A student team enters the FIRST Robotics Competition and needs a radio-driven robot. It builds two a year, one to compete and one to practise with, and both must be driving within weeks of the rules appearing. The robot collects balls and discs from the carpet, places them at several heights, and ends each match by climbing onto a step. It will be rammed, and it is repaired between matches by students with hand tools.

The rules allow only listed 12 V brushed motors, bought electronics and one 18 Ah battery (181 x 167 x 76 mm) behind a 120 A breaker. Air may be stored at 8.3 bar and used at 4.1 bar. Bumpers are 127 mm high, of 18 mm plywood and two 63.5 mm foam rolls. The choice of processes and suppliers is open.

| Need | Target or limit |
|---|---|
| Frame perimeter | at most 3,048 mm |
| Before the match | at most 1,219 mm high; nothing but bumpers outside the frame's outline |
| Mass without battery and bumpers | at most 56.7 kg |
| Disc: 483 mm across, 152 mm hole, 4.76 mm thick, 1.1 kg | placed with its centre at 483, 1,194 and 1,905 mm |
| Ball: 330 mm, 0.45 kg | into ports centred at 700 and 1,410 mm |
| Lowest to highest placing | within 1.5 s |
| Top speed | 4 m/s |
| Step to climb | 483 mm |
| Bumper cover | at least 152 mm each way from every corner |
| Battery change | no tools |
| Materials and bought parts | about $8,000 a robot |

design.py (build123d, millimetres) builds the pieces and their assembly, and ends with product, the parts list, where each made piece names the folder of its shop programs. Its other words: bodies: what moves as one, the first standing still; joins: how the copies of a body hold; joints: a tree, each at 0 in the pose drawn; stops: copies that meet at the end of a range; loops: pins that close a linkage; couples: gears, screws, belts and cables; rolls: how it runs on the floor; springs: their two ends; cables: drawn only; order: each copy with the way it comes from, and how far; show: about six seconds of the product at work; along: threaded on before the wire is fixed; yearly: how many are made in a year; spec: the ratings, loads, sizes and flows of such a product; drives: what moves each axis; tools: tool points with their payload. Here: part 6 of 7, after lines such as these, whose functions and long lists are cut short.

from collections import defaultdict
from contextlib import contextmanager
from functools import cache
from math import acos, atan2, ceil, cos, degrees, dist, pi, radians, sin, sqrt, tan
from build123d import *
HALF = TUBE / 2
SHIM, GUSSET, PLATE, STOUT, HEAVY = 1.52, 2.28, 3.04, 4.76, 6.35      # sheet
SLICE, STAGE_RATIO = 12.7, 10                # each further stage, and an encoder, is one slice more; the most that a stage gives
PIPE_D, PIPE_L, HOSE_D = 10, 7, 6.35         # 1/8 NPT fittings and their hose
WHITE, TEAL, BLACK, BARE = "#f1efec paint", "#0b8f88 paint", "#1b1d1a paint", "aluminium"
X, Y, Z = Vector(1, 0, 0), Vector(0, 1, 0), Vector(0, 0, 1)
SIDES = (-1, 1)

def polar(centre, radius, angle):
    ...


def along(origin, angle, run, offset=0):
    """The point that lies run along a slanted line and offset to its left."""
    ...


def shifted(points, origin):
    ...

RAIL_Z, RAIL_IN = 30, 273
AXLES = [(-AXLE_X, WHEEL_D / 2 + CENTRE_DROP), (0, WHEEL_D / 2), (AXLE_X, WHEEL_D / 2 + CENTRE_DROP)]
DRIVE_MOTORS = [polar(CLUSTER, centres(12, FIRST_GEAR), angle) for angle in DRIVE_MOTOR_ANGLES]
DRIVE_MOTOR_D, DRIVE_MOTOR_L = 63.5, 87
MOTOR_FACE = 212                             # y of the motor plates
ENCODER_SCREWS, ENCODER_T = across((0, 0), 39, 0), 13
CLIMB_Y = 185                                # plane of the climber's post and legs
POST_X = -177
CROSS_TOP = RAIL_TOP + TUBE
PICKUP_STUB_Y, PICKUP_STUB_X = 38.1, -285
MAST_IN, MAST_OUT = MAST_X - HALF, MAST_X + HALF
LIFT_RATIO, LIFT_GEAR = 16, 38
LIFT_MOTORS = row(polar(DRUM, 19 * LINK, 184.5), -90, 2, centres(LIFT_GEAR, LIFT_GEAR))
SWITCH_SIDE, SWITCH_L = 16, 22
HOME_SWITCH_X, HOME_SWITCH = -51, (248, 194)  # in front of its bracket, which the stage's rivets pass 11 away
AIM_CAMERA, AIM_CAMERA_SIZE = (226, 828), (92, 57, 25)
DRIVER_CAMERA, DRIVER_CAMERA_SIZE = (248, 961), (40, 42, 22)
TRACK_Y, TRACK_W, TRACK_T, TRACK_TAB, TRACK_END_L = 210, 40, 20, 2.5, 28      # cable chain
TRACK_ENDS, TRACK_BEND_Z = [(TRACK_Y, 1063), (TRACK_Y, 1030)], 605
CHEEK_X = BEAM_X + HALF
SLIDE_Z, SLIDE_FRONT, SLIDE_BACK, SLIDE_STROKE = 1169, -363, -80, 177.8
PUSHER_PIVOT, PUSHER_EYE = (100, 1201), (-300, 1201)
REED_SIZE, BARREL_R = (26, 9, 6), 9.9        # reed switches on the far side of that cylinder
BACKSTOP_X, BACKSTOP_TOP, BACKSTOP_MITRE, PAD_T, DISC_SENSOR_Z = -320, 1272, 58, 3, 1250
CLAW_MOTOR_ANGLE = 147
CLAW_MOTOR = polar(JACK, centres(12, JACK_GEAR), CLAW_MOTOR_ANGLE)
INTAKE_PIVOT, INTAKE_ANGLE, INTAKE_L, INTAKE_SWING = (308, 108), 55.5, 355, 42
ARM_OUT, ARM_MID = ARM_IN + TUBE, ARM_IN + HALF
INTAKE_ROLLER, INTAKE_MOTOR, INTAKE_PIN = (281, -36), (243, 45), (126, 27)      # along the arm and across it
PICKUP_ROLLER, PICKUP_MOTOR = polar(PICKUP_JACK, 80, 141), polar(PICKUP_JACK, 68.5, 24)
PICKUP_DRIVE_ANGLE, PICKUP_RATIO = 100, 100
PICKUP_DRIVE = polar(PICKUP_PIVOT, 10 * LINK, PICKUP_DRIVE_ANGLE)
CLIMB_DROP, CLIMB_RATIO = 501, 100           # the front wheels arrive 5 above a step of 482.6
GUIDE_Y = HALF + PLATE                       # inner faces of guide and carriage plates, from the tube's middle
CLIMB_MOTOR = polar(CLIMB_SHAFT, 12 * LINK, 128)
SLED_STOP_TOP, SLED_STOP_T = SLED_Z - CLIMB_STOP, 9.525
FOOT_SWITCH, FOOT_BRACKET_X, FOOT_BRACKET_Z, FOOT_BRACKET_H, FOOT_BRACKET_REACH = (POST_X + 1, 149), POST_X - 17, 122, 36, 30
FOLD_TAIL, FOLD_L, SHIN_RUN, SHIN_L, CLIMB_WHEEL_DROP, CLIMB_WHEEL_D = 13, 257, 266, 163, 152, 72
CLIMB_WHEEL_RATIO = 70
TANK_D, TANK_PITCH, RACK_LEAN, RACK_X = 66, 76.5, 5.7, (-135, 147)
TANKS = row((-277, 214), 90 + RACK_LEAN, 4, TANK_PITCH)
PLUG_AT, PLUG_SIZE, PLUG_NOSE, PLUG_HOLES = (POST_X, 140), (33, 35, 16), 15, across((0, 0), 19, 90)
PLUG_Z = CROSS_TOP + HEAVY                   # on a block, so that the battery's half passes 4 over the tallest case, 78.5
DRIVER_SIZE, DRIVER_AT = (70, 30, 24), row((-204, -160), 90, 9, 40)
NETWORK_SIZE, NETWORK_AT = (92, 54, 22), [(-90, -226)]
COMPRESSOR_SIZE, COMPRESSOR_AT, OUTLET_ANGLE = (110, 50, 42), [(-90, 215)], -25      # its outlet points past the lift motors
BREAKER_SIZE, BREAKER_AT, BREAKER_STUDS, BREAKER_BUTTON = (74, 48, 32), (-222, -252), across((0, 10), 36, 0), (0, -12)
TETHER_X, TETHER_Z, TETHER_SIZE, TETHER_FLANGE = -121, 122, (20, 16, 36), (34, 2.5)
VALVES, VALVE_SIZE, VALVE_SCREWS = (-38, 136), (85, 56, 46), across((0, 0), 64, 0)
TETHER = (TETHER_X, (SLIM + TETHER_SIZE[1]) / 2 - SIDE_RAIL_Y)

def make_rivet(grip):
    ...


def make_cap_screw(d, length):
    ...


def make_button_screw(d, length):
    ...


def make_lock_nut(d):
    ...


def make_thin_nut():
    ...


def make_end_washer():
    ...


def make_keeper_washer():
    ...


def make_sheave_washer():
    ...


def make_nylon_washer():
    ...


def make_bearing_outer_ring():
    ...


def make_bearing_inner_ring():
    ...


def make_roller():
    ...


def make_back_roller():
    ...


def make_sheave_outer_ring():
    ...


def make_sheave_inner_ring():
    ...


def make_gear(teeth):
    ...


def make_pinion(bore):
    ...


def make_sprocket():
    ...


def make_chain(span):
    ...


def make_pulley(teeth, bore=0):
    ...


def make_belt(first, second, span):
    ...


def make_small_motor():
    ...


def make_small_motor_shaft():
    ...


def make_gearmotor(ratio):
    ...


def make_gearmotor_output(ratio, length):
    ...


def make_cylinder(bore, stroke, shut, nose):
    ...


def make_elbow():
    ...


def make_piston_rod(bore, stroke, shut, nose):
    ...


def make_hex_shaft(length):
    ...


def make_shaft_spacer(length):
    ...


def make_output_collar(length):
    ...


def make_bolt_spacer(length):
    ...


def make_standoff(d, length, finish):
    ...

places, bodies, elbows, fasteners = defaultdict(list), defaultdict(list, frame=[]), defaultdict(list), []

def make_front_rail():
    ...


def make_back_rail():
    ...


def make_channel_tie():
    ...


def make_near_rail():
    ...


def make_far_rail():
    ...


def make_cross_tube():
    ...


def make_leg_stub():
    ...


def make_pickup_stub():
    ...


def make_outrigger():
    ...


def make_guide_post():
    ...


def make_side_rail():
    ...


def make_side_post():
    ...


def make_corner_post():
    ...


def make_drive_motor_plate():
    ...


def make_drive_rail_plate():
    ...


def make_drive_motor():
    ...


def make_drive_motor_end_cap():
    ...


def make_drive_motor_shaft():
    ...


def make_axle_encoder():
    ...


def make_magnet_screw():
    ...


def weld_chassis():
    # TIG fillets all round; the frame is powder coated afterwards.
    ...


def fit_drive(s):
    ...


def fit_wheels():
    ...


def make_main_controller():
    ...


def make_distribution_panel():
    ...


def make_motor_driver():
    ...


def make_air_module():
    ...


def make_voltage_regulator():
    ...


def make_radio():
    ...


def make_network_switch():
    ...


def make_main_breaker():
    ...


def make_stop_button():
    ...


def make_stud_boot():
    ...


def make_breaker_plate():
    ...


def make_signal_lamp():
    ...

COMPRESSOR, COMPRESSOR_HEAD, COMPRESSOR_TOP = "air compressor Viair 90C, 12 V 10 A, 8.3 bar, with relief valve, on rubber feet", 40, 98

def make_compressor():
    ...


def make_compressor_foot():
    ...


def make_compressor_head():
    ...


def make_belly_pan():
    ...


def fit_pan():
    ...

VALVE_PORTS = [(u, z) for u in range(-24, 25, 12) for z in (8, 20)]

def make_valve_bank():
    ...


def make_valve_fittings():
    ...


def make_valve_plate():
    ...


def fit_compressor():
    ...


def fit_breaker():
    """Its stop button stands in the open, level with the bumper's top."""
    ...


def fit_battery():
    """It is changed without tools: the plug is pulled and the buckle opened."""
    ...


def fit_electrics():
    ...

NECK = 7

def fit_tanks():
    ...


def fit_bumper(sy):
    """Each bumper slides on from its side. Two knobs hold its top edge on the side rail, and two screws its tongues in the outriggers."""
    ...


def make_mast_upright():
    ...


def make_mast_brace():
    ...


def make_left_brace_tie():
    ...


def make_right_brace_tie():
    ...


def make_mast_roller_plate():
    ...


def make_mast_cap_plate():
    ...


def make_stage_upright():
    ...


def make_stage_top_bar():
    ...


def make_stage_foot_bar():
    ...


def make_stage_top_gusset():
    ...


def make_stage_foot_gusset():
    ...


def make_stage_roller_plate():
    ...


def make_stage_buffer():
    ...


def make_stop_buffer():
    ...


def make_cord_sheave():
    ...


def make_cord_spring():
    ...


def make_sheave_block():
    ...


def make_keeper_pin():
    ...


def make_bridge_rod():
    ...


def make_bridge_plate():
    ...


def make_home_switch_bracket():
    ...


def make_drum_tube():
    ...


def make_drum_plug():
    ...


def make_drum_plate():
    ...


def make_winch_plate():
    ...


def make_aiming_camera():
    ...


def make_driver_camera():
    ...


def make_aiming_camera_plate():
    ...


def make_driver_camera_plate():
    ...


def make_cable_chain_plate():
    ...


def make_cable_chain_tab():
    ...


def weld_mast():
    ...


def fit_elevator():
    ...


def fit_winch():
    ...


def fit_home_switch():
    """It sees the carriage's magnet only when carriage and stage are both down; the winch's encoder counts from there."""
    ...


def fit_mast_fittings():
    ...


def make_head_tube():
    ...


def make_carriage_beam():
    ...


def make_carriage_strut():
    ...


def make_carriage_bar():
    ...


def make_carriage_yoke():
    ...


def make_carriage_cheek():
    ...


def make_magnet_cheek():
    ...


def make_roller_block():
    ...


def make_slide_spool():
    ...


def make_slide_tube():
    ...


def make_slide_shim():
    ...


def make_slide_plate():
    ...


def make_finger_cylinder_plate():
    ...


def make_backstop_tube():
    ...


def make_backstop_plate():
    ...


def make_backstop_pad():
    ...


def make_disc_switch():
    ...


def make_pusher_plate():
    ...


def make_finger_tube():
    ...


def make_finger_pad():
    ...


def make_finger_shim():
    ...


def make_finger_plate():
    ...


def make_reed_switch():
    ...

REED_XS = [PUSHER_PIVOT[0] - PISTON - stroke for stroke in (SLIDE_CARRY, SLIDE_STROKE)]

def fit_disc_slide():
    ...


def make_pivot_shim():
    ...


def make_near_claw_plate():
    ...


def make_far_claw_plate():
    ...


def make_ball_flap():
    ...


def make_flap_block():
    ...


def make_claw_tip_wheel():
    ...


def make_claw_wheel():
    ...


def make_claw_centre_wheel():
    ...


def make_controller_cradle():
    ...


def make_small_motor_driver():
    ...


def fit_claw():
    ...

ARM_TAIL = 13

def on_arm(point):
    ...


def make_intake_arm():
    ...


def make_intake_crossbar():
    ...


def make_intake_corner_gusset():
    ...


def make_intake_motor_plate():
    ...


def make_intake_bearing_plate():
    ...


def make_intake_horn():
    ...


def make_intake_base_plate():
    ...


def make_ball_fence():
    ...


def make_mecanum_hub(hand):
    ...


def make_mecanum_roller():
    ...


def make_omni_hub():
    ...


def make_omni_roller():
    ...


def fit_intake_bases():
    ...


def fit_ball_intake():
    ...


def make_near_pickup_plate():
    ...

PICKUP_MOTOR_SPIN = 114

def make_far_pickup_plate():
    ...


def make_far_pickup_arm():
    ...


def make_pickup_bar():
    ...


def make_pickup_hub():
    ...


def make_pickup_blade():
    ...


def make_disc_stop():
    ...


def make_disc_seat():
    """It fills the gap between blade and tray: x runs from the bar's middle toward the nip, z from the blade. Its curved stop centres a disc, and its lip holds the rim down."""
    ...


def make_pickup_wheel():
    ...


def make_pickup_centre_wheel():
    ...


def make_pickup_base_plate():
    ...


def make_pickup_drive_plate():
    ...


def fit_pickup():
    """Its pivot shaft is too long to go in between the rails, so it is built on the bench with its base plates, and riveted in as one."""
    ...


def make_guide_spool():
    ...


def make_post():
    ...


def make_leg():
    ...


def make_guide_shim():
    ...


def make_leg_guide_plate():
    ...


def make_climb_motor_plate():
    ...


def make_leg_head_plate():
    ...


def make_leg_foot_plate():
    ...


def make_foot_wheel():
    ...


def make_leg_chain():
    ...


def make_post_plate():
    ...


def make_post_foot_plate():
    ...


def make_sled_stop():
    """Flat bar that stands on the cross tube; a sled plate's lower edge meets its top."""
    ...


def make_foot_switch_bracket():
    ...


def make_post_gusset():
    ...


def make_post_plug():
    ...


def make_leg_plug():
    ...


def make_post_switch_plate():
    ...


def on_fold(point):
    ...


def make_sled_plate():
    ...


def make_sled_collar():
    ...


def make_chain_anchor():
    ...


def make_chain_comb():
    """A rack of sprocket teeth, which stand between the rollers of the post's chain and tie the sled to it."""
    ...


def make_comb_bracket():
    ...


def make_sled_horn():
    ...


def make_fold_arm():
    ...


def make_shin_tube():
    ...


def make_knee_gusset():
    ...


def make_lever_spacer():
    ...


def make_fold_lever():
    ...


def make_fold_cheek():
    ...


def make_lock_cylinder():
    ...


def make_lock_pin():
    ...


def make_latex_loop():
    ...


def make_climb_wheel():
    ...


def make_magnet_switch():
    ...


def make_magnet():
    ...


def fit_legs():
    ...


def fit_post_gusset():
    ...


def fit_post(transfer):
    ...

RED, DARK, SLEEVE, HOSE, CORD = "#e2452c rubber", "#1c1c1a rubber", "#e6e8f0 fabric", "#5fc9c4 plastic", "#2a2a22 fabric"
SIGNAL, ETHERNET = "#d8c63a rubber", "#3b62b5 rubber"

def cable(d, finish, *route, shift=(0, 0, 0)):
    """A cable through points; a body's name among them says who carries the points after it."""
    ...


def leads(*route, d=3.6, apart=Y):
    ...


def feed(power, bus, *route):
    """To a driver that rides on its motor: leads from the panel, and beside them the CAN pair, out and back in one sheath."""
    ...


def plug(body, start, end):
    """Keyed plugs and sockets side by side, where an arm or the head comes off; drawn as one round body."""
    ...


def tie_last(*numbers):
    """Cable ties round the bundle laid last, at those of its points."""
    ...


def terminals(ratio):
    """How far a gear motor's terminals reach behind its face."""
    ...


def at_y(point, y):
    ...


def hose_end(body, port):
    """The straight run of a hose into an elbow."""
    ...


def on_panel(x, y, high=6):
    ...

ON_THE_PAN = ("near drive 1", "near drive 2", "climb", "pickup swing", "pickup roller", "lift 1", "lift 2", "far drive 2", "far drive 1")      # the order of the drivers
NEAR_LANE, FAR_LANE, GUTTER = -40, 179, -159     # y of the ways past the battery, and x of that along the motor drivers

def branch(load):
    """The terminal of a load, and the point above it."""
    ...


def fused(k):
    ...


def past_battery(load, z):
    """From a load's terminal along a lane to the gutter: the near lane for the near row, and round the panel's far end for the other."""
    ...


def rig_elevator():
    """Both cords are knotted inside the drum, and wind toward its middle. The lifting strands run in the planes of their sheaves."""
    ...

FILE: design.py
def wire_power():
    length, width, height = PLUG_SIZE
    front, back, level = PLUG_AT[0] - length / 2, PLUG_AT[0] + 1.5 * length + PLUG_NOSE, PLUG_Z + height / 2
    plus, minus = (PLUG_AT[1] + side * 8 for side in SIDES)
    inner, outer = ((*polar(along(BREAKER_AT, 90, *stud), 8, way), CROSS_TOP + STOUT + BREAKER_SIZE[2] + 5) for stud, way in zip(BREAKER_STUDS, (90, 180)))
    cable(8, RED, (19, -6.5, 94), (20, -2, 110), (10, 30, 114), (-14, 112, 116), (-50, plus, 118), (back + 12, plus, level), (back, plus, level))
    cable(8, DARK, (19, 146.5, 94), (18, 147, 108), (-4, minus, 118), (back + 12, minus, level), (back, minus, level))
    cable(8, RED, (front, plus, level), (front - 14, plus - 4, level - 2), (-210, 100, 92), (-200, 60, 72), (-200, -150, 72), (-208, -196, 68), (-232, -206, 82), (-255, -226, 112), (-257, -256, 140), (-250, *outer[1:]), outer)
    cable(8, RED, inner, (-230, -214, 148), (-220, -203, 128), (-211, -188, 108), (-210, -168, 118), (-218, -150, 146), (-202, -138, 176), (-165, -118, 165), (-110, -80, 115), (-15, -70, 90), (40, -92, 84), (72, -92, 88), (84, -80, 86), on_panel(-14, -84, 8))
    cable(8, DARK, (front, minus, level), (front - 16, minus, level - 4), (-212, 152, 84), (-196, 160, 70), (-166, 170, 70), (-135, FAR_LANE, 86), (0, FAR_LANE, 88), (42, 156, 96), (52, 90, 102), (64, 10, 98), (84, -86, 96), (108, -90, 86), on_panel(14, -84, 8))
    half, (x, _) = DRIVER_SIZE[0] / 2, DRIVER_AT[0]
    outlets = {}
    for k, (load, (_, y)) in enumerate(zip(ON_THE_PAN, DRIVER_AT)):
        *_, last = route = past_battery(load, 44 + 5 * k if k < 5 else 35 + 5 * k)
        leads(*route, (GUTTER, y + (8 if y < last[1] else -8), last[2]), (x + half + 5, y, 47), (x + half, y, 44))
        outlets[load] = [(x - half + 2, y, z) for z in (RAIL_Z + DRIVER_SIZE[2], 68)]
    for s, side in zip(SIDES, ("near", "far")):
        for k, (u, v) in enumerate(DRIVE_MOTORS, 1):
            cap = s * (MOTOR_FACE - DRIVE_MOTOR_L)
            leads(*outlets[f"{side} drive {k}"], (-250, cap + s * 6, 80), (u + 22, cap - s * 3, 84), (u + 2, cap - s * 10, v - 28), (u, cap, v - 20))
    to_climb, to_swing = [(-215, -76, 68), (-150, -66, 74), (-40, -56, 104), (58, -40, 142)], [(-232, -10, 84), (-232, 50, 104), (-240, 82, 122), (-254, 91, 128)]
    to_lift = [(-165, 160, 64), (-135, FAR_LANE, 78), (-70, FAR_LANE, 96), (-8, 184, 108)]
    leads(*outlets["climb"], *to_climb, at_y(polar(CLIMB_MOTOR, 14, -90), terminals(CLIMB_RATIO) - CLIMB_Y - GUIDE_Y), apart=X)
    leads(*outlets["pickup swing"], *to_swing, at_y(polar(PICKUP_DRIVE, 14, PICKUP_DRIVE_ANGLE - 45), terminals(PICKUP_RATIO) - PICKUP_STUB_Y - HALF - 2), apart=Z)
    leads(*outlets["pickup roller"], (-228, 40, 68), (-232, 92, 66), "pickup", (-252, 101, 74), (-270, 101, 110), (-274, 101, 146), (-282, 98, 176), (-280, 80, 196), (-286, 30, 204), (-292, -8, 222), at_y(polar(PICKUP_MOTOR, 14, PICKUP_MOTOR_SPIN - 90), 1.5))
    plug("pickup", (-282, 64, 199), (-286, 30, 204))
    for k, (y, z) in enumerate(LIFT_MOTORS, 1):
        outlet = outlets[f"lift {k}"]
        leads(*outlet, (-215, outlet[0][1] + 30, 64), *to_lift, (-10, 204, 120), (-10, y - 10, z - 20), (MAST_OUT - terminals(LIFT_RATIO), y, z - 14))
    # The encoders in the gearboxes, each to its driver's data port
    for load, route in (("climb", [*to_climb[:-1], (36, -90, 150), (40, -150, 165), (48, -165, 165)]), ("pickup swing", [(-230, -30, 74), (-234, -20, 108), (-250, -20, 112)]),
                        ("lift 1", [(-215, 70, 62), *to_lift, (30, 196, 150), (80, 203, 206), (100, 204, 206), (106, 208.5, 204)])):
        cable(3, DARK, (x - 12, outlets[load][0][1], 56), *route)
    leads(*fused(0), (60, 108, 88), (38, 80, 88), (37, -30, 92), (-10, -66, 78), (-30, -64, 65), d=2.2)              # main controller
    leads(*fused(1), (90, 130, 76), (72, 172, 66), (69, 190, 54), d=2.2, apart=X)                                    # air module
    leads(*fused(2), (134, 106, 84), (141, 90, 85), (141, -70, 85), (156, -98, 68), (159, -112, 54), d=2.2, apart=X)        # voltage regulator
    leads((123, -120, 54), (118, -122, 66), (108, -124, 64), (104, -124, 55), d=2.2)                                 # radio
    leads((123, -132, 54), (116, -140, 64), (60, -170, 62), (10, -190, 72), (-38, -197, 72), (-50, -204, 64), (-51, -205, 52), d=2.2)      # network switch
    leads((27, 215, 54), (17, 215, 68), (-12, 215, 88), (-25, 215, 96), d=2.6)                                       # compressor
    leads((-40, -182, 64), (-36, -190, 72), (-24, -198, 68), (-18, -205, 62), d=2.2, apart=X)                        # lamp

def wire_signals():
    cable(4, SIGNAL, (-129, -160, 64), (-142, -164, 70), (-190, -170, 62), (-200, -150, 60), (-200, 150, 60), (-180, 178, 60), (-130, 184, 62), (0, 184, 62), (27, 190, 54))
    cable(4, SIGNAL, (69, 215, 54), (74, 200, 66), (78, 150, 58), (74, 106, 56))
    ports = [(x, NETWORK_AT[0][1] + 12, RAIL_Z + NETWORK_SIZE[2]) for x in range(-122, -57, 16)]
    above = [(x, y + 3, z + 16) for x, y, z in ports]
    cable(5, ETHERNET, (-56, -64, 65), (-44, -72, 80), (4, -104, 76), (24, -118, 66), (28, -120, 55))
    cable(5, ETHERNET, ports[4], above[4], (-40, -196, 82), (14, -160, 70), (26, -140, 66), (28, -136, 55))
    cable(5, ETHERNET, ports[3], above[3], (-80, -226, 100), (-96, -280, 104), (-114, -318, 100), (*TETHER, TETHER_Z - 10), (*TETHER, TETHER_Z))
    cable(4, DARK, (27, 200, 54), (10, 184, 74), (-120, FAR_LANE, 94), (-152, 160, 90), (-152, 40, 96), (-158, 22, 136), (-166, 5, 146))      # valves
    cable(3, DARK, (27, 222, 54), (20, 232, 72), (-10, 244, 82), (-140, 246, 82), (-160, 246, 110), (-196, 254, 168), (-227, 267, 200))       # pressure switch
    for s in SIDES:
        cable(3, DARK, (AXLES[0][0], s * (MOTOR_FACE - ENCODER_T), 62), (-305, s * 190, 64), (-240, s * 172, 64), (-219, s * 160, 56))
    cable(8, "#ecebe8 rubber", (-157, -224, 781), (-148, -234, 770), (-129, -232, 736), (-95, -226, 661), (-68, -222, 577), (-59, -222, 511), (-67, -222, 464), (-74, -212, 300), (-66, -178, 120), (-68, -122, 64))
    foot_switch = (FOOT_SWITCH[0], -CLIMB_Y - GUIDE_Y - SLED_STOP_T - GUSSET - SWITCH_L, FOOT_SWITCH[1])
    leads(foot_switch, (-175, -244, 146), (-172, -250, 128), (-156, -250, 108), (-146, -226, 88), (-128, -194, 78), (-104, -180, 76), (-100, -182, 64), d=1.6, apart=X)
    leads((HOME_SWITCH_X + SWITCH_L, *HOME_SWITCH), (-20, 250, 186), (-14, 250, 130), (10, 240, 96), (44, 215, 76), (62, 170, 92), (68, 20, 90), (30, -60, 84), (0, -84, 78), (-7, -90, 64), d=1.6, apart=X)
    to_right = [(68, 184, 86), (74, 225, 84), (120, 238, 86), (146, 258, 100), (154, 266, 124), (154, 266, 320), (152, 266, 740), (152, 284, 790)]
    to_left = [(-166, 208, 150), (-160, 256, 205), (-158, 259, 353), (-158, 260, 700), (-160, 280, 770)]
    for s, port, data, power, route in ((-1, 0, [(-146, -190, 72), (-154, -60, 86), (GUTTER, 176, 96)], [(40, 172, 86), (-135, FAR_LANE + 4, 102)], to_left),
                                        (1, 2, [(-60, -170, 84), (16, -70, 96), (44, 20, 100), (52, 140, 92)], [], to_right)):
        x, top = s * (MAST_OUT + 14), AIM_CAMERA[1] + AIM_CAMERA_SIZE[1] / 2
        socket = [(x, 286, top), (x, 264, top + 30), (x, 234, top + 32), (x, 226, top + 16), (x, 226, top)]
        cable(3.5, DARK, (x, DRIVER_CAMERA[0] + 12, DRIVER_CAMERA[1] - 21), (x, 278, 922), (x, 268, 885), (x, AIM_CAMERA[0] + 30, top))
        cable(5, DARK, ports[port], above[port], *data, *route, *socket)                             # Ethernet
        cable(3, DARK, *branch("cameras"), (110, 130, 84), *power, *route, *socket, shift=-Y * 4)    # 12 V
        cable(14, "white plastic", *socket[-2:])                                                     # their plugs


def wire_mast():
    foot, head = (-158, 260, 215), (-24, 48, 1128)
    fixed, moving = TRACK_T / 2 - MAST_OUT, -CHEEK_X - HEAVY - TRACK_T / 2
    bend = [polar(((fixed + moving) / 2, TRACK_BEND_Z), (moving - fixed) / 2, angle) for angle in range(180, 361, 45)]
    power, to_mast = past_battery("claw", 80), [(GUTTER + 2, 30, 92), (-150, 83, 120), (-160, 132, 146), (-160, 200, 180), (-159, 246, 200)]
    up_mast = [foot, (-162, 258, 260), (-158, 259, 353), (-158, 259, 560), (-158, 260, 700), (-160, 280, 770), (-160, 287, 812), (-160, 289, 929), (-160, 278, 1024), (-160, 258, 1082), (-152, 228, 1102), (-134, 212, 1092), (-132, TRACK_Y, 1072)]
    in_chain = [(fixed, TRACK_Y, TRACK_ENDS[0][1] - TRACK_END_L), (fixed, TRACK_Y, TRACK_BEND_Z + 20), *[at_y(p, TRACK_Y) for p in bend], (moving, TRACK_Y, TRACK_BEND_Z + 20), "carriage", (moving, TRACK_Y, TRACK_ENDS[1][1] - TRACK_END_L)]
    to_head = [(moving - 2, TRACK_Y - 2, 1045), (-72, 180, 1090), (-50, 110, 1114), head]
    cable(12, SLEEVE, power[-1], *to_mast, foot)
    cable(23, SLEEVE, *up_mast)
    tie_last(0, 2, 3, 5)
    for y in (-10, 0, 10):       # the cable chain, drawn as three strands without its links
        cable(TRACK_T, "#22241c plastic", *in_chain, shift=(0, y, 0))
    cable(12, SLEEVE, *in_chain[-2:], *to_head)
    feed(power, [(-200, 20, 60), (-170, 20, 70)], *to_mast, *up_mast, *in_chain, *to_head, (5, 20, 1148), (60, 4, 1150), (110, 4, 1160), (150, 14, 1172), (176, 32, 1184), (192, 19.5, 1186))
    plug("carriage", (66, 4, 1151), (104, 4, 1159))
    leads("carriage", (191, -22, 1191), (190, -34, 1196), (188, -50, 1190), (185, -54, 1168), at_y(polar(CLAW_MOTOR, 14, CLAW_MOTOR_ANGLE), -46), apart=X)
    cable(4, HOSE, "carriage", head, (20, 44, 1166), (80, 38, 1204), (112, 18, 1224), *hose_end("carriage", 0))
    cable(4, HOSE, "carriage", head, (-50, 36, 1175), (-110, 24, 1208), (-170, 6, 1221), *hose_end("carriage", 1))

    reed_y, reed_z = BARREL_R + REED_SIZE[2] / 2, PUSHER_PIVOT[1]
    for x in REED_XS:
        start = x + REED_SIZE[0] / 2
        leads("carriage", (start, reed_y, reed_z), (start + 10, reed_y + 4, reed_z - 2), (-26, 30, 1192), (-20, 46, 1160), head, d=1.6, apart=Z)

    def rolling_loop(z):
        """Slack for the slide's stroke: a bight behind the bundle's end, which rolls half as far as the slide moves."""
        tie, reach = head[0] - 8, SLIDE_STROKE / 2
        return ["carriage", head, (tie, 42, z), "disc slide", *[(*polar((tie + reach - 14, 26), 14, angle), z) for angle in range(90, -91, -45)]]
    for x, y, z in ((-172, 5, 1160), (-272, 10, 1165)):
        cable(4, HOSE, *rolling_loop(z), (-60, 8 + y, 1152), (-72, 8 + y, 1151), (-100, 8 + y, 1150.5), (-156, 8 + y, 1152), (x + 14, 8 + y, 1150), (x + 6, 8 + y, 1149), "finger barrel", (x, 8, 1145))
    leads(*rolling_loop(1170), (-60, 16, 1182), (-78, 16, 1184), (-95, 16, 1185), (-265, 16, 1185), (-280, 16, 1185), (-291, 16, 1195), (-298, 12, 1230), (-310, 4, 1248), (-322, 0, DISC_SENSOR_Z), (BACKSTOP_X - HALF, 0, DISC_SENSOR_Z), d=1.6)


def wire_arms():
    foot, top, middle = (-154, -234, 125), (-236, -228, 684), -CLIMB_Y
    to_sled = [foot, (-153, -244, 165), (-154, -248, 261), (-158, -248, 378), (-172, -246, 502), (-192, -242, 576), "sled", (-229, -230, 668), top]
    cable(20, SLEEVE, *to_sled)
    tie_last(1, 2, 4, 6)
    shin = on_fold((SHIN_RUN, CLIMB_WHEEL_DROP))
    feed([*branch("climb wheel"), (36, -36, 96), (-90, -100, 80), (-122, -190, 84), (-140, -218, 98)], [(-190, -170, 62), (-160, -200, 70), (-150, -220, 100)], *to_sled, (-224, -222, 716), (-216, -216, 742), (-216, -204, 754), (-228, middle, 744), (-244, middle, 716),
         "fold arm", *[at_y(on_fold((run, -7)), middle) for run in (-FOLD_TAIL - 4, -FOLD_TAIL, 100, FOLD_L - 10, FOLD_L)], (-562, -196, 694), (-578, -214, 660), (-566, -222, 610), (-545, -240, 578), (shin[0] + 3, -252 - SLICE, shin[1] + 32))
    plug("sled", (-231, -226, 696), (-221, -220, 726))
    tip = middle - HALF - terminals(CLIMB_WHEEL_RATIO)
    leads("fold arm", *[(shin[0] + u, tip + v, shin[1] + w) for u, v, w in ((3, 26, 38), (3, 18, 45), (3, -4, 40), (2, -12, 20), (1, 1, 12))], apart=X)
    for port, y in enumerate((-220, -232)):
        cable(4, HOSE, "sled", top, (-252, y - 6, 714), (-272, y - 2, 748), *hose_end("fold arm", port))
    motor_top = polar(on_arm(INTAKE_MOTOR), 33, 110)
    to_arm = [(170, -80, 74), (174, -140, 66), (120, -150, 66), (72, -176, 62), (64, -222, 66), (150, -232, 82)]
    feed([*branch("intake"), (156, 14, 86), (156, -46, 86), *to_arm], [on_panel(40, -96, -10), (120, -100, 66), *to_arm[2:]], (250, -228, 104), (270, -240, 132), (272, -282, 104),
         "ball intake", *[at_y(on_arm((run, 7)), -ARM_MID) for run in (-ARM_TAIL, 10, 150, INTAKE_L)], (512, -284, 420), (496, -274, 418), (462, -262, 386), (412, -266, 374), at_y(motor_top, -250))
    plug("frame", (180, -231, 88), (216, -229, 96))
    leads("ball intake", *[at_y(polar(on_arm(INTAKE_MOTOR), r, 110), y) for r, y in ((38, -208), (43, -198), (38, -178), (22, -170))], at_y(polar(on_arm(INTAKE_MOTOR), 14, INTAKE_ANGLE + 90), -183), apart=X)


def lay_hoses():
    left, right = RACK_X[0] - NECK - 6, RACK_X[1] + NECK + 6
    for x, out, first, second in ((left, -1, 0, 1), (left, -1, 2, 3), (right, 1, 1, 2)):
        middle = [(a + b) / 2 for a, b in zip(TANKS[first], TANKS[second])]
        cable(HOSE_D, HOSE, (x, *TANKS[first]), (x + out * 18, *TANKS[first]), (x + out * 44, *middle), (x + out * 18, *TANKS[second]), (x, *TANKS[second]))
    cable(HOSE_D, HOSE, *[(*polar(shifted([(COMPRESSOR_HEAD, 0)], COMPRESSOR_AT[0])[0], run, OUTLET_ANGLE), 158) for run in (63, 72)], (34, 168, 150), (46, 146, 135), (50, 0, 125), (28, -110, 140), (24, -196, 165), (44, -228, 202), (150, -228, 204), (190, -240, 208), (186, -270, 214), (right, *TANKS[0]))
    cable(HOSE_D, HOSE, (right, *TANKS[3]), (184, -302, 436), (196, -310, 406), (198, -316, 344), (198, -310, 259), (194, -270, 196), (176, -232, 172), (40, -230, 168), (14, -190, 162), (16, -148, 156), (20, -100, 134), (36, 0, 122), (36, 140, 122), (6, FAR_LANE, 128), (-100, FAR_LANE, 132), (-170, 190, 132), (-214, 236, 126), (-242, 245, 132), (-247.5, 245, 154))
    tie_last(3)
    cable(HOSE_D, HOSE, (-228, 245, 184), (-210, 238, 186), (-204, 200, 190), (-204, 150, 184), (-185, 50, 150), (-170, 5, 128))
    ports = [(POST_X - HALF + z, VALVES[0] + u, VALVES[1] + VALVE_SIZE[1] / 2 + 7) for u, z in VALVE_PORTS]
    rise = lambda k, high: (ports[k], (ports[k][0], ports[k][1], ports[k][2] + high))
    for k in range(6, 10):
        cable(4, HOSE, *rise(k, 40), (-180 + 3 * k, 20, 236), (-168 + k, 120, 186), (-164 + k, 200, 192), (-158, 260, 215))
    for k in range(2):
        cable(4, HOSE, *rise(k, 24), (-200 - 5 * k, -120, 190), (-200 - 5 * k, -160, 140), (-201 - 5 * k, -196, 122), (-194, -216, 116), (-172, -226, 115), (-154, -234, 125))
    for k in range(2, 6):
        far, front = k // 4, k % 2
        round_channel = [(0, -44, 150), (42, 20, 134), (42, 140, 132), (56, 200, 100), (100, 230, 96)] if far else [(-40, -120, 176), (16, -190, 178), (44, -232, 182), (150, -232, 178)]
        last = [[(160, -256, 128), (158, -280, 110)], [(176, -250, 166), (192, -268, 162)], [(140, 246, 96)], [(176, 230, 104), (204, 238, 140)]][k - 2]
        cable(4, HOSE, *rise(k, 44), *[(u, v, w + 4 * front) for u, v, w in [(-120, -48, 222), *round_channel]], *last, *hose_end(f"{('near', 'far')[far]} intake barrel", front))


# ---------------------------------------------------------------- the robot, in its order of assembly
weld_chassis()
weld_mast()
fit_post_gusset()
fit_pan()
fit_intake_bases()
fit_electrics()
fit_pickup()
fit_drive(-1)
fit_drive(1)
fit_elevator()
fit_ball_intake()
transfer_sprocket = fit_legs()
fit_winch()
fit_compressor()
fit_home_switch()
fit_post(transfer_sprocket)
fit_breaker()
fit_disc_slide()
fit_claw()
fit_mast_fittings()
fit_tanks()
fit_wheels()
fit_battery()
fit_bumper(-1)
fit_bumper(1)
rig_elevator()
wire_power()
wire_signals()
wire_mast()
wire_arms()
lay_hoses()

if __name__ == "__main__":
    assembly = Compound(children=[
        places["Front rail"][0] * make_front_rail(),  # Front rail-1
        places["Near rail"][0] * make_near_rail(),  # Near rail-1
        places["Far rail"][0] * make_far_rail(),  # Far rail-1
        *[place * make_pickup_stub() for place in places["Pickup stub"]],  # Pickup stub
        *[place * make_back_rail() for place in places["Back rail"]],  # Back rail
        *[place * make_leg_stub() for place in places["Leg stub"]],  # Leg stub
        *[place * make_guide_post() for place in places["Guide post"]],  # Guide post
        *[place * make_outrigger() for place in places["Outrigger"]],  # Outrigger
        *[place * make_side_post() for place in places["Side post"]],  # Side post
        *[place * make_corner_post() for place in places["Corner post"]],  # Corner post
        *[place * make_side_rail() for place in places["Side rail"]],  # Side rail
        places["Channel tie"][0] * make_channel_tie(),  # Channel tie-1
        places["Cross tube"][0] * make_cross_tube(),  # Cross tube-1
        *[place * make_mast_upright() for place in places["Mast upright"]],  # Mast upright
        *[place * make_mast_brace() for place in places["Mast brace"]],  # Mast brace
        places["Post"][0] * make_post(),  # Post-1
        places["Post gusset"][0] * make_post_gusset(),  # Post gusset-1
        *[place * make_rivet(5.48) for place in places["Rivet 4x5.48"]],  # Rivet 4x5.48
        places["Belly pan"][0] * make_belly_pan(),  # Belly pan-1
        *[place * make_rivet(6.24) for place in places["Rivet 4x6.24"]],  # Rivet 4x6.24
        *[place * make_rivet(4.64) for place in places["Rivet 4x4.64"]],  # Rivet 4x4.64
        *[place * make_intake_base_plate() for place in places["Intake base plate"]],  # Intake base plate
        *[place * make_button_screw(5, 10) for place in places["Button screw M5x10"]],  # Button screw M5x10
        places["Main controller"][0] * make_main_controller(),  # Main controller-1
        *[place * make_button_screw(4, 10) for place in places["Button screw M4x10"]],  # Button screw M4x10
        *[place * make_motor_driver() for place in places["Motor driver"]],  # Motor driver
        *[place * make_button_screw(4, 25) for place in places["Button screw M4x25"]],  # Button screw M4x25
        *[place * make_lock_nut(4) for place in places["Lock nut M4"]],  # Lock nut M4
        places["Distribution panel"][0] * make_distribution_panel(),  # Distribution panel-1
        *[place * make_button_screw(4, 16) for place in places["Button screw M4x16"]],  # Button screw M4x16
        places["Air module"][0] * make_air_module(),  # Air module-1
        places["Voltage regulator"][0] * make_voltage_regulator(),  # Voltage regulator-1
        places["Radio"][0] * make_radio(),  # Radio-1
        places["Network switch"][0] * make_network_switch(),  # Network switch-1
        *[place * make_standoff(9.525, 48.3, TEAL) for place in places["Standoff 10x48.3"]],  # Standoff 10x48.3
        *[place * make_button_screw(5, 12) for place in places["Button screw M5x12"]],  # Button screw M5x12
        places["Valve plate"][0] * make_valve_plate(),  # Valve plate-1
        places["Valve bank"][0] * make_valve_bank(),  # Valve bank-1
        places["Valve fittings"][0] * make_valve_fittings(),  # Valve fittings-1
        places["Pickup bar"][0] * make_pickup_bar(),  # Pickup bar-1
        places["Near pickup plate"][0] * make_near_pickup_plate(),  # Near pickup plate-1
        places["Far pickup plate"][0] * make_far_pickup_plate(),  # Far pickup plate-1
        places["Far pickup arm"][0] * make_far_pickup_arm(),  # Far pickup arm-1
        places["Standoff 10x150"][0] * make_standoff(9.525, 150, BLACK),  # Standoff 10x150-1
        places["Bolt spacer 27.96"][0] * make_bolt_spacer(27.96),  # Bolt spacer 27.96-1
        places["Disc seat"][0] * make_disc_seat(),  # Disc seat-1
        *[place * make_button_screw(4, 35) for place in places["Button screw M4x35"]],  # Button screw M4x35
        places["Disc stop"][0] * make_disc_stop(),  # Disc stop-1
        *[place * make_rivet(3.1) for place in places["Rivet 4x3.1"]],  # Rivet 4x3.1
        *[place * make_pickup_hub() for place in places["Pickup hub"]],  # Pickup hub
        *[place * make_button_screw(4, 12) for place in places["Button screw M4x12"]],  # Button screw M4x12
        *[place * make_bearing_outer_ring() for place in places["Bearing outer ring"]],  # Bearing outer ring
        *[place * make_bearing_inner_ring() for place in places["Bearing inner ring"]],  # Bearing inner ring
        *[place * make_button_screw(5, 45) for place in places["Button screw M5x45"]],  # Button screw M5x45
        places["Pickup blade"][0] * make_pickup_blade(),  # Pickup blade-1
        *[place * make_rivet(3.5) for place in places["Rivet 4x3.5"]],  # Rivet 4x3.5
        *[place * make_small_motor() for place in places["Small motor"]],  # Small motor
        *[place * make_small_motor_shaft() for place in places["Small motor shaft"]],  # Small motor shaft
        *[place * make_button_screw(4, 8) for place in places["Button screw M4x8"]],  # Button screw M4x8
        places["Pulley 12T"][0] * make_pulley(12, 5),  # Pulley 12T-1
        *[place * make_shaft_spacer(1.84) for place in places["Shaft spacer 1.84"]],  # Shaft spacer 1.84
        *[place * make_pickup_wheel() for place in places["Pickup wheel"]],  # Pickup wheel
        places["Pickup centre wheel"][0] * make_pickup_centre_wheel(),  # Pickup centre wheel-1
        *[place * make_pulley(30) for place in places["Pulley 30T"]],  # Pulley 30T
        *[place * make_pulley(18) for place in places["Pulley 18T"]],  # Pulley 18T
        *[place * make_hex_shaft(183.28) for place in places["Hex shaft 183.28"]],  # Hex shaft 183.28
        *[place * make_end_washer() for place in places["End washer"]],  # End washer
        *[place * make_button_screw(6, 12) for place in places["Button screw M6x12"]],  # Button screw M6x12
        *[place * make_shaft_spacer(12) for place in places["Shaft spacer 12"]],  # Shaft spacer 12
        places["Belt 30T 12T 68.5"][0] * make_belt(30, 12, 68.5),  # Belt 30T 12T 68.5-1
        places["Belt 18T 18T 80"][0] * make_belt(18, 18, 80),  # Belt 18T 18T 80-1
        places["Shaft spacer 6.75"][0] * make_shaft_spacer(6.75),  # Shaft spacer 6.75-1
        places["Shaft spacer 47.25"][0] * make_shaft_spacer(47.25),  # Shaft spacer 47.25-1
        places["Pickup drive plate"][0] * make_pickup_drive_plate(),  # Pickup drive plate-1
        *[place * make_gearmotor(100) for place in places["Gearmotor 100 to 1"]],  # Gearmotor 100 to 1
        places["Gearmotor 100 to 1 output 17.45"][0] * make_gearmotor_output(100, 17.45),  # Gearmotor 100 to 1 output 17.45-1
        *[place * make_button_screw(5, 16) for place in places["Button screw M5x16"]],  # Button screw M5x16
        places["Output collar 5.45"][0] * make_output_collar(5.45),  # Output collar 5.45-1
        *[place * make_sprocket() for place in places["Sprocket"]],  # Sprocket
        places["Pickup base plate"][0] * make_pickup_base_plate(),  # Pickup base plate-1
        places["Hex shaft 212.48"][0] * make_hex_shaft(212.48),  # Hex shaft 212.48-1
        places["Chain 63.5"][0] * make_chain(63.5),  # Chain 63.5-1
        *[place * make_rivet(9.55) for place in places["Rivet 4x9.55"]],  # Rivet 4x9.55
        *[place * make_drive_motor_plate() for place in places["Drive motor plate"]],  # Drive motor plate
        *[place * make_drive_motor() for place in places["Drive motor"]],  # Drive motor
        *[place * make_drive_motor_shaft() for place in places["Drive motor shaft"]],  # Drive motor shaft
        *[place * make_drive_motor_end_cap() for place in places["Drive motor end cap"]],  # Drive motor end cap
        *[place * make_cap_screw(5, 16) for place in places["Cap screw M5x16"]],  # Cap screw M5x16
        *[place * make_pinion(8) for place in places["Pinion 8 bore"]],  # Pinion 8 bore
        *[place * make_hex_shaft(61) for place in places["Hex shaft 61"]],  # Hex shaft 61
        *[place * make_shaft_spacer(10.2) for place in places["Shaft spacer 10.2"]],  # Shaft spacer 10.2
        *[place * make_gear(54) for place in places["Gear 54T"]],  # Gear 54T
        *[place * make_gear(40) for place in places["Gear 40T"]],  # Gear 40T
        *[place * make_shaft_spacer(9.5) for place in places["Shaft spacer 9.5"]],  # Shaft spacer 9.5
        *[place * make_shaft_spacer(24.5) for place in places["Shaft spacer 24.5"]],  # Shaft spacer 24.5
        *[place * make_gear(60) for place in places["Gear 60T"]],  # Gear 60T
        *[place * make_drive_rail_plate() for place in places["Drive rail plate"]],  # Drive rail plate
        *[place * make_shaft_spacer(27) for place in places["Shaft spacer 27"]],  # Shaft spacer 27
        *[place * make_hex_shaft(132.6) for place in places["Hex shaft 132.6"]],  # Hex shaft 132.6
        *[place * make_magnet_screw() for place in places["Magnet screw"]],  # Magnet screw
        *[place * make_hex_shaft(96.95) for place in places["Hex shaft 96.95"]],  # Hex shaft 96.95
        *[place * make_shaft_spacer(6.35) for place in places["Shaft spacer 6.35"]],  # Shaft spacer 6.35
        *[place * make_axle_encoder() for place in places["Axle encoder"]],  # Axle encoder
        *[place * make_button_screw(4, 20) for place in places["Button screw M4x20"]],  # Button screw M4x20
        *[place * make_chain(317.52) for place in places["Chain 317.52"]],  # Chain 317.52
        places["Left brace tie"][0] * make_left_brace_tie(),  # Left brace tie-1
        *[place * make_rivet(3.88) for place in places["Rivet 4x3.88"]],  # Rivet 4x3.88
        *[place * make_mast_roller_plate() for place in places["Mast roller plate"]],  # Mast roller plate
        *[place * make_rivet(7.95) for place in places["Rivet 4x7.95"]],  # Rivet 4x7.95
        *[place * make_stage_buffer() for place in places["Stage buffer"]],  # Stage buffer
        places["Right brace tie"][0] * make_right_brace_tie(),  # Right brace tie-1
        *[place * make_button_screw(5, 60) for place in places["Button screw M5x60"]],  # Button screw M5x60
        places["Stage foot bar"][0] * make_stage_foot_bar(),  # Stage foot bar-1
        *[place * make_cord_sheave() for place in places["Cord sheave"]],  # Cord sheave
        *[place * make_sheave_outer_ring() for place in places["Sheave outer ring"]],  # Sheave outer ring
        *[place * make_sheave_inner_ring() for place in places["Sheave inner ring"]],  # Sheave inner ring
        *[place * make_bolt_spacer(33.45) for place in places["Bolt spacer 33.45"]],  # Bolt spacer 33.45
        *[place * make_bolt_spacer(8.05) for place in places["Bolt spacer 8.05"]],  # Bolt spacer 8.05
        *[place * make_cap_screw(6, 60) for place in places["Cap screw M6x60"]],  # Cap screw M6x60
        *[place * make_lock_nut(6) for place in places["Lock nut M6"]],  # Lock nut M6
        *[place * make_stop_buffer() for place in places["Stop buffer"]],  # Stop buffer
        *[place * make_stage_upright() for place in places["Stage upright"]],  # Stage upright
        *[place * make_stage_foot_gusset() for place in places["Stage foot gusset"]],  # Stage foot gusset
        *[place * make_bolt_spacer(22.4) for place in places["Bolt spacer 22.4"]],  # Bolt spacer 22.4
        *[place * make_roller() for place in places["Roller"]],  # Roller
        *[place * make_button_screw(6, 65) for place in places["Button screw M6x65"]],  # Button screw M6x65
        *[place * make_stage_roller_plate() for place in places["Stage roller plate"]],  # Stage roller plate
        *[place * make_bolt_spacer(3.8) for place in places["Bolt spacer 3.8"]],  # Bolt spacer 3.8
        *[place * make_button_screw(6, 16) for place in places["Button screw M6x16"]],  # Button screw M6x16
        places["Head tube"][0] * make_head_tube(),  # Head tube-1
        *[place * make_carriage_beam() for place in places["Carriage beam"]],  # Carriage beam
        *[place * make_carriage_strut() for place in places["Carriage strut"]],  # Carriage strut
        places["Carriage bar"][0] * make_carriage_bar(),  # Carriage bar-1
        places["Carriage yoke"][0] * make_carriage_yoke(),  # Carriage yoke-1
        places["Magnet cheek"][0] * make_magnet_cheek(),  # Magnet cheek-1
        *[place * make_roller_block() for place in places["Roller block"]],  # Roller block
        *[place * make_button_screw(6, 20) for place in places["Button screw M6x20"]],  # Button screw M6x20
        *[place * make_bolt_spacer(22) for place in places["Bolt spacer 22"]],  # Bolt spacer 22
        *[place * make_button_screw(6, 35) for place in places["Button screw M6x35"]],  # Button screw M6x35
        *[place * make_back_roller() for place in places["Back roller"]],  # Back roller
        places["Carriage cheek"][0] * make_carriage_cheek(),  # Carriage cheek-1
        *[place * make_standoff(15.875, 114.3, TEAL) for place in places["Standoff 16x114.3"]],  # Standoff 16x114.3
        places["Cord spring"][0] * make_cord_spring(),  # Cord spring-1
        *[place * make_magnet() for place in places["Magnet"]],  # Magnet
        places["Stage top bar"][0] * make_stage_top_bar(),  # Stage top bar-1
        *[place * make_stage_top_gusset() for place in places["Stage top gusset"]],  # Stage top gusset
        *[place * make_thin_nut() for place in places["Thin nut M6"]],  # Thin nut M6
        *[place * make_mast_cap_plate() for place in places["Mast cap plate"]],  # Mast cap plate
        *[place * make_bridge_plate() for place in places["Bridge plate"]],  # Bridge plate
        places["Bridge rod"][0] * make_bridge_rod(),  # Bridge rod-1
        places["Sheave block"][0] * make_sheave_block(),  # Sheave block-1
        places["Bolt spacer 2"][0] * make_bolt_spacer(2),  # Bolt spacer 2-1
        places["Bolt spacer 1"][0] * make_bolt_spacer(1),  # Bolt spacer 1-1
        places["Sheave washer"][0] * make_sheave_washer(),  # Sheave washer-1
        places["Cap screw M6x20"][0] * make_cap_screw(6, 20),  # Cap screw M6x20-1
        places["Keeper pin"][0] * make_keeper_pin(),  # Keeper pin-1
        *[place * make_cap_screw(5, 25) for place in places["Cap screw M5x25"]],  # Cap screw M5x25
        *[place * make_cap_screw(5, 45) for place in places["Cap screw M5x45"]],  # Cap screw M5x45
        places["Home switch bracket"][0] * make_home_switch_bracket(),  # Home switch bracket-1
        places["Intake crossbar"][0] * make_intake_crossbar(),  # Intake crossbar-1
        *[place * make_intake_arm() for place in places["Intake arm"]],  # Intake arm
        *[place * make_intake_corner_gusset() for place in places["Intake corner gusset"]],  # Intake corner gusset
        *[place * make_intake_horn() for place in places["Intake horn"]],  # Intake horn
        places["Intake motor plate"][0] * make_intake_motor_plate(),  # Intake motor plate-1
        places["Intake bearing plate"][0] * make_intake_bearing_plate(),  # Intake bearing plate-1
        *[place * make_shaft_spacer(96.79) for place in places["Shaft spacer 96.79"]],  # Shaft spacer 96.79
        places["Left mecanum hub"][0] * make_mecanum_hub(-1),  # Left mecanum hub-1
        *[place * make_mecanum_roller() for place in places["Mecanum roller"]],  # Mecanum roller
        *[place * make_shaft_spacer(131) for place in places["Shaft spacer 131"]],  # Shaft spacer 131
        places["Omni hub"][0] * make_omni_hub(),  # Omni hub-1
        *[place * make_omni_roller() for place in places["Omni roller"]],  # Omni roller
        places["Right mecanum hub"][0] * make_mecanum_hub(1),  # Right mecanum hub-1
        places["Hex shaft 621.48"][0] * make_hex_shaft(621.48),  # Hex shaft 621.48-1
        places["Gearmotor 7 to 1"][0] * make_gearmotor(7),  # Gearmotor 7 to 1-1
        places["Gearmotor 7 to 1 output 16.64"][0] * make_gearmotor_output(7, 16.64),  # Gearmotor 7 to 1 output 16.64-1
        *[place * make_controller_cradle() for place in places["Controller cradle"]],  # Controller cradle
        *[place * make_small_motor_driver() for place in places["Small motor driver"]],  # Small motor driver
        places["Output collar 2.14"][0] * make_output_collar(2.14),  # Output collar 2.14-1
        places["Pulley 20T"][0] * make_pulley(20),  # Pulley 20T-1
        places["Belt 30T 20T 89.47"][0] * make_belt(30, 20, 89.47),  # Belt 30T 20T 89.47-1
        *[place * make_nylon_washer() for place in places["Nylon washer"]],  # Nylon washer
        *[place * make_button_screw(6, 45) for place in places["Button screw M6x45"]],  # Button screw M6x45
        *[place * make_bolt_spacer(9.55) for place in places["Bolt spacer 9.55"]],  # Bolt spacer 9.55
        *[place * make_cylinder(19, 63.5, 152.09, 110) for place in places["Cylinder 19x63.5"]],  # Cylinder 19x63.5
        *[place * make_piston_rod(19, 63.5, 152.09, 110) for place in places["Piston rod 19x63.5"]],  # Piston rod 19x63.5
        *[place * make_elbow() for place in places["Elbow"]],  # Elbow
        *[place * make_bolt_spacer(7.8) for place in places["Bolt spacer 7.8"]],  # Bolt spacer 7.8
        places["Cap screw M6x40"][0] * make_cap_screw(6, 40),  # Cap screw M6x40-1
        *[place * make_ball_fence() for place in places["Ball fence"]],  # Ball fence
        places["Bolt spacer 25.4"][0] * make_bolt_spacer(25.4),  # Bolt spacer 25.4-1
        places["Bolt spacer 15.32"][0] * make_bolt_spacer(15.32),  # Bolt spacer 15.32-1
        *[place * make_cap_screw(6, 65) for place in places["Cap screw M6x65"]],  # Cap screw M6x65
        *[place * make_leg() for place in places["Leg"]],  # Leg
        *[place * make_leg_foot_plate() for place in places["Leg foot plate"]],  # Leg foot plate
        *[place * make_button_screw(5, 40) for place in places["Button screw M5x40"]],  # Button screw M5x40
        *[place * make_lock_nut(5) for place in places["Lock nut M5"]],  # Lock nut M5
        *[place * make_leg_plug() for place in places["Leg plug"]],  # Leg plug
        *[place * make_leg_head_plate() for place in places["Leg head plate"]],  # Leg head plate
        *[place * make_cap_screw(4, 35) for place in places["Cap screw M4x35"]],  # Cap screw M4x35
        *[place * make_leg_chain() for place in places["Leg chain"]],  # Leg chain
        *[place * make_foot_wheel() for place in places["Foot wheel"]],  # Foot wheel
        *[place * make_button_screw(6, 40) for place in places["Button screw M6x40"]],  # Button screw M6x40
        *[place * make_guide_spool() for place in places["Guide spool"]],  # Guide spool
        *[place * make_guide_shim() for place in places["Guide shim"]],  # Guide shim
        *[place * make_shaft_spacer(7.68) for place in places["Shaft spacer 7.68"]],  # Shaft spacer 7.68
        places["Climb motor plate"][0] * make_climb_motor_plate(),  # Climb motor plate-1
        *[place * make_leg_guide_plate() for place in places["Leg guide plate"]],  # Leg guide plate
        places["Shaft spacer 9.62"][0] * make_shaft_spacer(9.62),  # Shaft spacer 9.62-1
        places["Shaft spacer 310.12"][0] * make_shaft_spacer(310.12),  # Shaft spacer 310.12-1
        places["Hex shaft 424.26"][0] * make_hex_shaft(424.26),  # Hex shaft 424.26-1
        places["Shaft spacer 4"][0] * make_shaft_spacer(4),  # Shaft spacer 4-1
        places["Gearmotor 100 to 1 output 18.14"][0] * make_gearmotor_output(100, 18.14),  # Gearmotor 100 to 1 output 18.14-1
        places["Output collar 6.14"][0] * make_output_collar(6.14),  # Output collar 6.14-1
        places["Chain 76.2"][0] * make_chain(76.2),  # Chain 76.2-1
        places["Drum plate"][0] * make_drum_plate(),  # Drum plate-1
        places["Winch plate"][0] * make_winch_plate(),  # Winch plate-1
        places["Drum tube"][0] * make_drum_tube(),  # Drum tube-1
        *[place * make_drum_plug() for place in places["Drum plug"]],  # Drum plug
        *[place * make_shaft_spacer(42.9) for place in places["Shaft spacer 42.9"]],  # Shaft spacer 42.9
        places["Hex shaft 327.3"][0] * make_hex_shaft(327.3),  # Hex shaft 327.3-1
        places["Shaft spacer 16.1"][0] * make_shaft_spacer(16.1),  # Shaft spacer 16.1-1
        *[place * make_gearmotor(16) for place in places["Gearmotor 16 to 1"]],  # Gearmotor 16 to 1
        *[place * make_gearmotor_output(16, 33.55) for place in places["Gearmotor 16 to 1 output 33.55"]],  # Gearmotor 16 to 1 output 33.55
        *[place * make_output_collar(8.85) for place in places["Output collar 8.85"]],  # Output collar 8.85
        *[place * make_gear(38) for place in places["Gear 38T"]],  # Gear 38T
        places["Chain 120.65"][0] * make_chain(120.65),  # Chain 120.65-1
        places["Signal lamp"][0] * make_signal_lamp(),  # Signal lamp-1
        places["Compressor"][0] * make_compressor(),  # Compressor-1
        *[place * make_compressor_foot() for place in places["Compressor foot"]],  # Compressor foot
        places["Compressor head"][0] * make_compressor_head(),  # Compressor head-1
        *[place * make_magnet_switch() for place in places["Magnet switch"]],  # Magnet switch
        *[place * make_post_foot_plate() for place in places["Post foot plate"]],  # Post foot plate
        *[place * make_sled_stop() for place in places["Sled stop"]],  # Sled stop
        places["Foot switch bracket"][0] * make_foot_switch_bracket(),  # Foot switch bracket-1
        *[place * make_cap_screw(4, 60) for place in places["Cap screw M4x60"]],  # Cap screw M4x60
        *[place * make_shaft_spacer(4.64) for place in places["Shaft spacer 4.64"]],  # Shaft spacer 4.64
        places["Hex shaft 56.84"][0] * make_hex_shaft(56.84),  # Hex shaft 56.84-1
        places["Shaft spacer 12.66"][0] * make_shaft_spacer(12.66),  # Shaft spacer 12.66-1
        places["Sled collar"][0] * make_sled_collar(),  # Sled collar-1
        *[place * make_sled_plate() for place in places["Sled plate"]],  # Sled plate
        *[place * make_sled_horn() for place in places["Sled horn"]],  # Sled horn
        *[place * make_rivet(4.56) for place in places["Rivet 4x4.56"]],  # Rivet 4x4.56
        places["Chain anchor"][0] * make_chain_anchor(),  # Chain anchor-1
        *[place * make_comb_bracket() for place in places["Comb bracket"]],  # Comb bracket
        *[place * make_button_screw(4, 6) for place in places["Button screw M4x6"]],  # Button screw M4x6
        places["Chain comb"][0] * make_chain_comb(),  # Chain comb-1
        *[place * make_bolt_spacer(17.64) for place in places["Bolt spacer 17.64"]],  # Bolt spacer 17.64
        *[place * make_cap_screw(4, 45) for place in places["Cap screw M4x45"]],  # Cap screw M4x45

        *[place * make_cap_screw(4, 50) for place in places["Cap screw M4x50"]],  # Cap screw M4x50
        *[place * make_cap_screw(5, 50) for place in places["Cap screw M5x50"]],  # Cap screw M5x50
        *[place * make_bolt_spacer(31.48) for place in places["Bolt spacer 31.48"]],  # Bolt spacer 31.48
        *[place * make_button_screw(4, 45) for place in places["Button screw M4x45"]],  # Button screw M4x45
        places["Fold arm"][0] * make_fold_arm(),  # Fold arm-1
        places["Shin tube"][0] * make_shin_tube(),  # Shin tube-1
        *[place * make_knee_gusset() for place in places["Knee gusset"]],  # Knee gusset
        *[place * make_lever_spacer() for place in places["Lever spacer"]],  # Lever spacer
        places["Fold lever"][0] * make_fold_lever(),  # Fold lever-1
        *[place * make_rivet(15.88) for place in places["Rivet 4x15.88"]],  # Rivet 4x15.88
        places["Fold cheek"][0] * make_fold_cheek(),  # Fold cheek-1
        *[place * make_rivet(14.17) for place in places["Rivet 4x14.17"]],  # Rivet 4x14.17
        places["Lock cylinder"][0] * make_lock_cylinder(),  # Lock cylinder-1
        places["Lock pin"][0] * make_lock_pin(),  # Lock pin-1
        *[place * make_cap_screw(4, 30) for place in places["Cap screw M4x30"]],  # Cap screw M4x30
        places["Gearmotor 70 to 1"][0] * make_gearmotor(70),  # Gearmotor 70 to 1-1
        places["Gearmotor 70 to 1 output 51.4"][0] * make_gearmotor_output(70, 51.4),  # Gearmotor 70 to 1 output 51.4-1
        places["Output collar 26.9"][0] * make_output_collar(26.9),  # Output collar 26.9-1
        places["Climb wheel"][0] * make_climb_wheel(),  # Climb wheel-1
        *[place * make_bolt_spacer(3.3) for place in places["Bolt spacer 3.3"]],  # Bolt spacer 3.3
        places["Button screw M6x60"][0] * make_button_screw(6, 60),  # Button screw M6x60-1
        *[place * make_bolt_spacer(8.5) for place in places["Bolt spacer 8.5"]],  # Bolt spacer 8.5
        places["Latex loop"][0] * make_latex_loop(),  # Latex loop-1
        places["Standoff 10x36"][0] * make_standoff(9.525, 36, BARE),  # Standoff 10x36-1
        places["Keeper washer"][0] * make_keeper_washer(),  # Keeper washer-1
        places["Bolt spacer 37.56"][0] * make_bolt_spacer(37.56),  # Bolt spacer 37.56-1
        places["Button screw M5x50"][0] * make_button_screw(5, 50),  # Button screw M5x50-1
        places["Post plug"][0] * make_post_plug(),  # Post plug-1
        *[place * make_post_plate() for place in places["Post plate"]],  # Post plate
        places["Post switch plate"][0] * make_post_switch_plate(),  # Post switch plate-1
        *[place * make_cap_screw(4, 40) for place in places["Cap screw M4x40"]],  # Cap screw M4x40
        places["Hex shaft 34.68"][0] * make_hex_shaft(34.68),  # Hex shaft 34.68-1
        places["Chain 250.08"][0] * make_chain(250.08),  # Chain 250.08-1
        places["Chain 660.4"][0] * make_chain(660.4),  # Chain 660.4-1
        places["Breaker plate"][0] * make_breaker_plate(),  # Breaker plate-1
        *[place * make_rivet(7.96) for place in places["Rivet 4x7.96"]],  # Rivet 4x7.96
        places["Main breaker"][0] * make_main_breaker(),  # Main breaker-1
        places["Stop button"][0] * make_stop_button(),  # Stop button-1
        *[place * make_stud_boot() for place in places["Stud boot"]],  # Stud boot
        *[place * make_cap_screw(5, 10) for place in places["Cap screw M5x10"]],  # Cap screw M5x10
        places["Slide tube"][0] * make_slide_tube(),  # Slide tube-1
        *[place * make_slide_shim() for place in places["Slide shim"]],  # Slide shim
        *[place * make_slide_plate() for place in places["Slide plate"]],  # Slide plate
        *[place * make_rivet(5.4) for place in places["Rivet 4x5.4"]],  # Rivet 4x5.4
        *[place * make_finger_cylinder_plate() for place in places["Finger cylinder plate"]],  # Finger cylinder plate
        *[place * make_rivet(7.68) for place in places["Rivet 4x7.68"]],  # Rivet 4x7.68
        places["Backstop tube"][0] * make_backstop_tube(),  # Backstop tube-1
        *[place * make_backstop_plate() for place in places["Backstop plate"]],  # Backstop plate
        places["Backstop pad"][0] * make_backstop_pad(),  # Backstop pad-1
        places["Disc switch"][0] * make_disc_switch(),  # Disc switch-1
        *[place * make_rivet(3.4) for place in places["Rivet 4x3.4"]],  # Rivet 4x3.4
        places["Finger tube"][0] * make_finger_tube(),  # Finger tube-1
        places["Finger pad"][0] * make_finger_pad(),  # Finger pad-1
        *[place * make_finger_shim() for place in places["Finger shim"]],  # Finger shim
        *[place * make_finger_plate() for place in places["Finger plate"]],  # Finger plate
        *[place * make_pivot_shim() for place in places["Pivot shim"]],  # Pivot shim
        *[place * make_cap_screw(6, 70) for place in places["Cap screw M6x70"]],  # Cap screw M6x70
        places["Cylinder 14x44.45"][0] * make_cylinder(14, 44.45, 177.06, 135),  # Cylinder 14x44.45-1
        places["Piston rod 14x44.45"][0] * make_piston_rod(14, 44.45, 177.06, 135),  # Piston rod 14x44.45-1
        *[place * make_bolt_spacer(22.02) for place in places["Bolt spacer 22.02"]],  # Bolt spacer 22.02
        *[place * make_slide_spool() for place in places["Slide spool"]],  # Slide spool
        *[place * make_pusher_plate() for place in places["Pusher plate"]],  # Pusher plate
        places["Cylinder 19x177.8"][0] * make_cylinder(19, 177.8, 400, 335),  # Cylinder 19x177.8-1
        places["Piston rod 19x177.8"][0] * make_piston_rod(19, 177.8, 400, 335),  # Piston rod 19x177.8-1
        *[place * make_reed_switch() for place in places["Reed switch"]],  # Reed switch
        *[place * make_bolt_spacer(20.65) for place in places["Bolt spacer 20.65"]],  # Bolt spacer 20.65
        places["Far claw plate"][0] * make_far_claw_plate(),  # Far claw plate-1
        *[place * make_standoff(7.938, 50.8, BLACK) for place in places["Standoff 8x50.8"]],  # Standoff 8x50.8
        places["Hex shaft 50.8"][0] * make_hex_shaft(50.8),  # Hex shaft 50.8-1
        *[place * make_claw_tip_wheel() for place in places["Claw tip wheel"]],  # Claw tip wheel
        places["Shaft spacer 25.4"][0] * make_shaft_spacer(25.4),  # Shaft spacer 25.4-1
        places["Flap block"][0] * make_flap_block(),  # Flap block-1
        places["Near claw plate"][0] * make_near_claw_plate(),  # Near claw plate-1
        places["Ball flap"][0] * make_ball_flap(),  # Ball flap-1
        places["Pinion 5 bore"][0] * make_pinion(5),  # Pinion 5 bore-1
        places["Hex shaft 84.78"][0] * make_hex_shaft(84.78),  # Hex shaft 84.78-1
        places["Gear 52T"][0] * make_gear(52),  # Gear 52T-1
        *[place * make_shaft_spacer(9.39) for place in places["Shaft spacer 9.39"]],  # Shaft spacer 9.39
        places["Claw centre wheel"][0] * make_claw_centre_wheel(),  # Claw centre wheel-1
        places["Hex shaft 134.88"][0] * make_hex_shaft(134.88),  # Hex shaft 134.88-1
        places["Belt 18T 18T 60"][0] * make_belt(18, 18, 60),  # Belt 18T 18T 60-1
        *[place * make_claw_wheel() for place in places["Claw wheel"]],  # Claw wheel
        *[place * make_aiming_camera_plate() for place in places["Aiming camera plate"]],  # Aiming camera plate
        *[place * make_aiming_camera() for place in places["Aiming camera"]],  # Aiming camera
        *[place * make_driver_camera_plate() for place in places["Driver camera plate"]],  # Driver camera plate
        *[place * make_driver_camera() for place in places["Driver camera"]],  # Driver camera
        places["Cable chain plate"][0] * make_cable_chain_plate(),  # Cable chain plate-1
        places["Cable chain tab"][0] * make_cable_chain_tab(),  # Cable chain tab-1
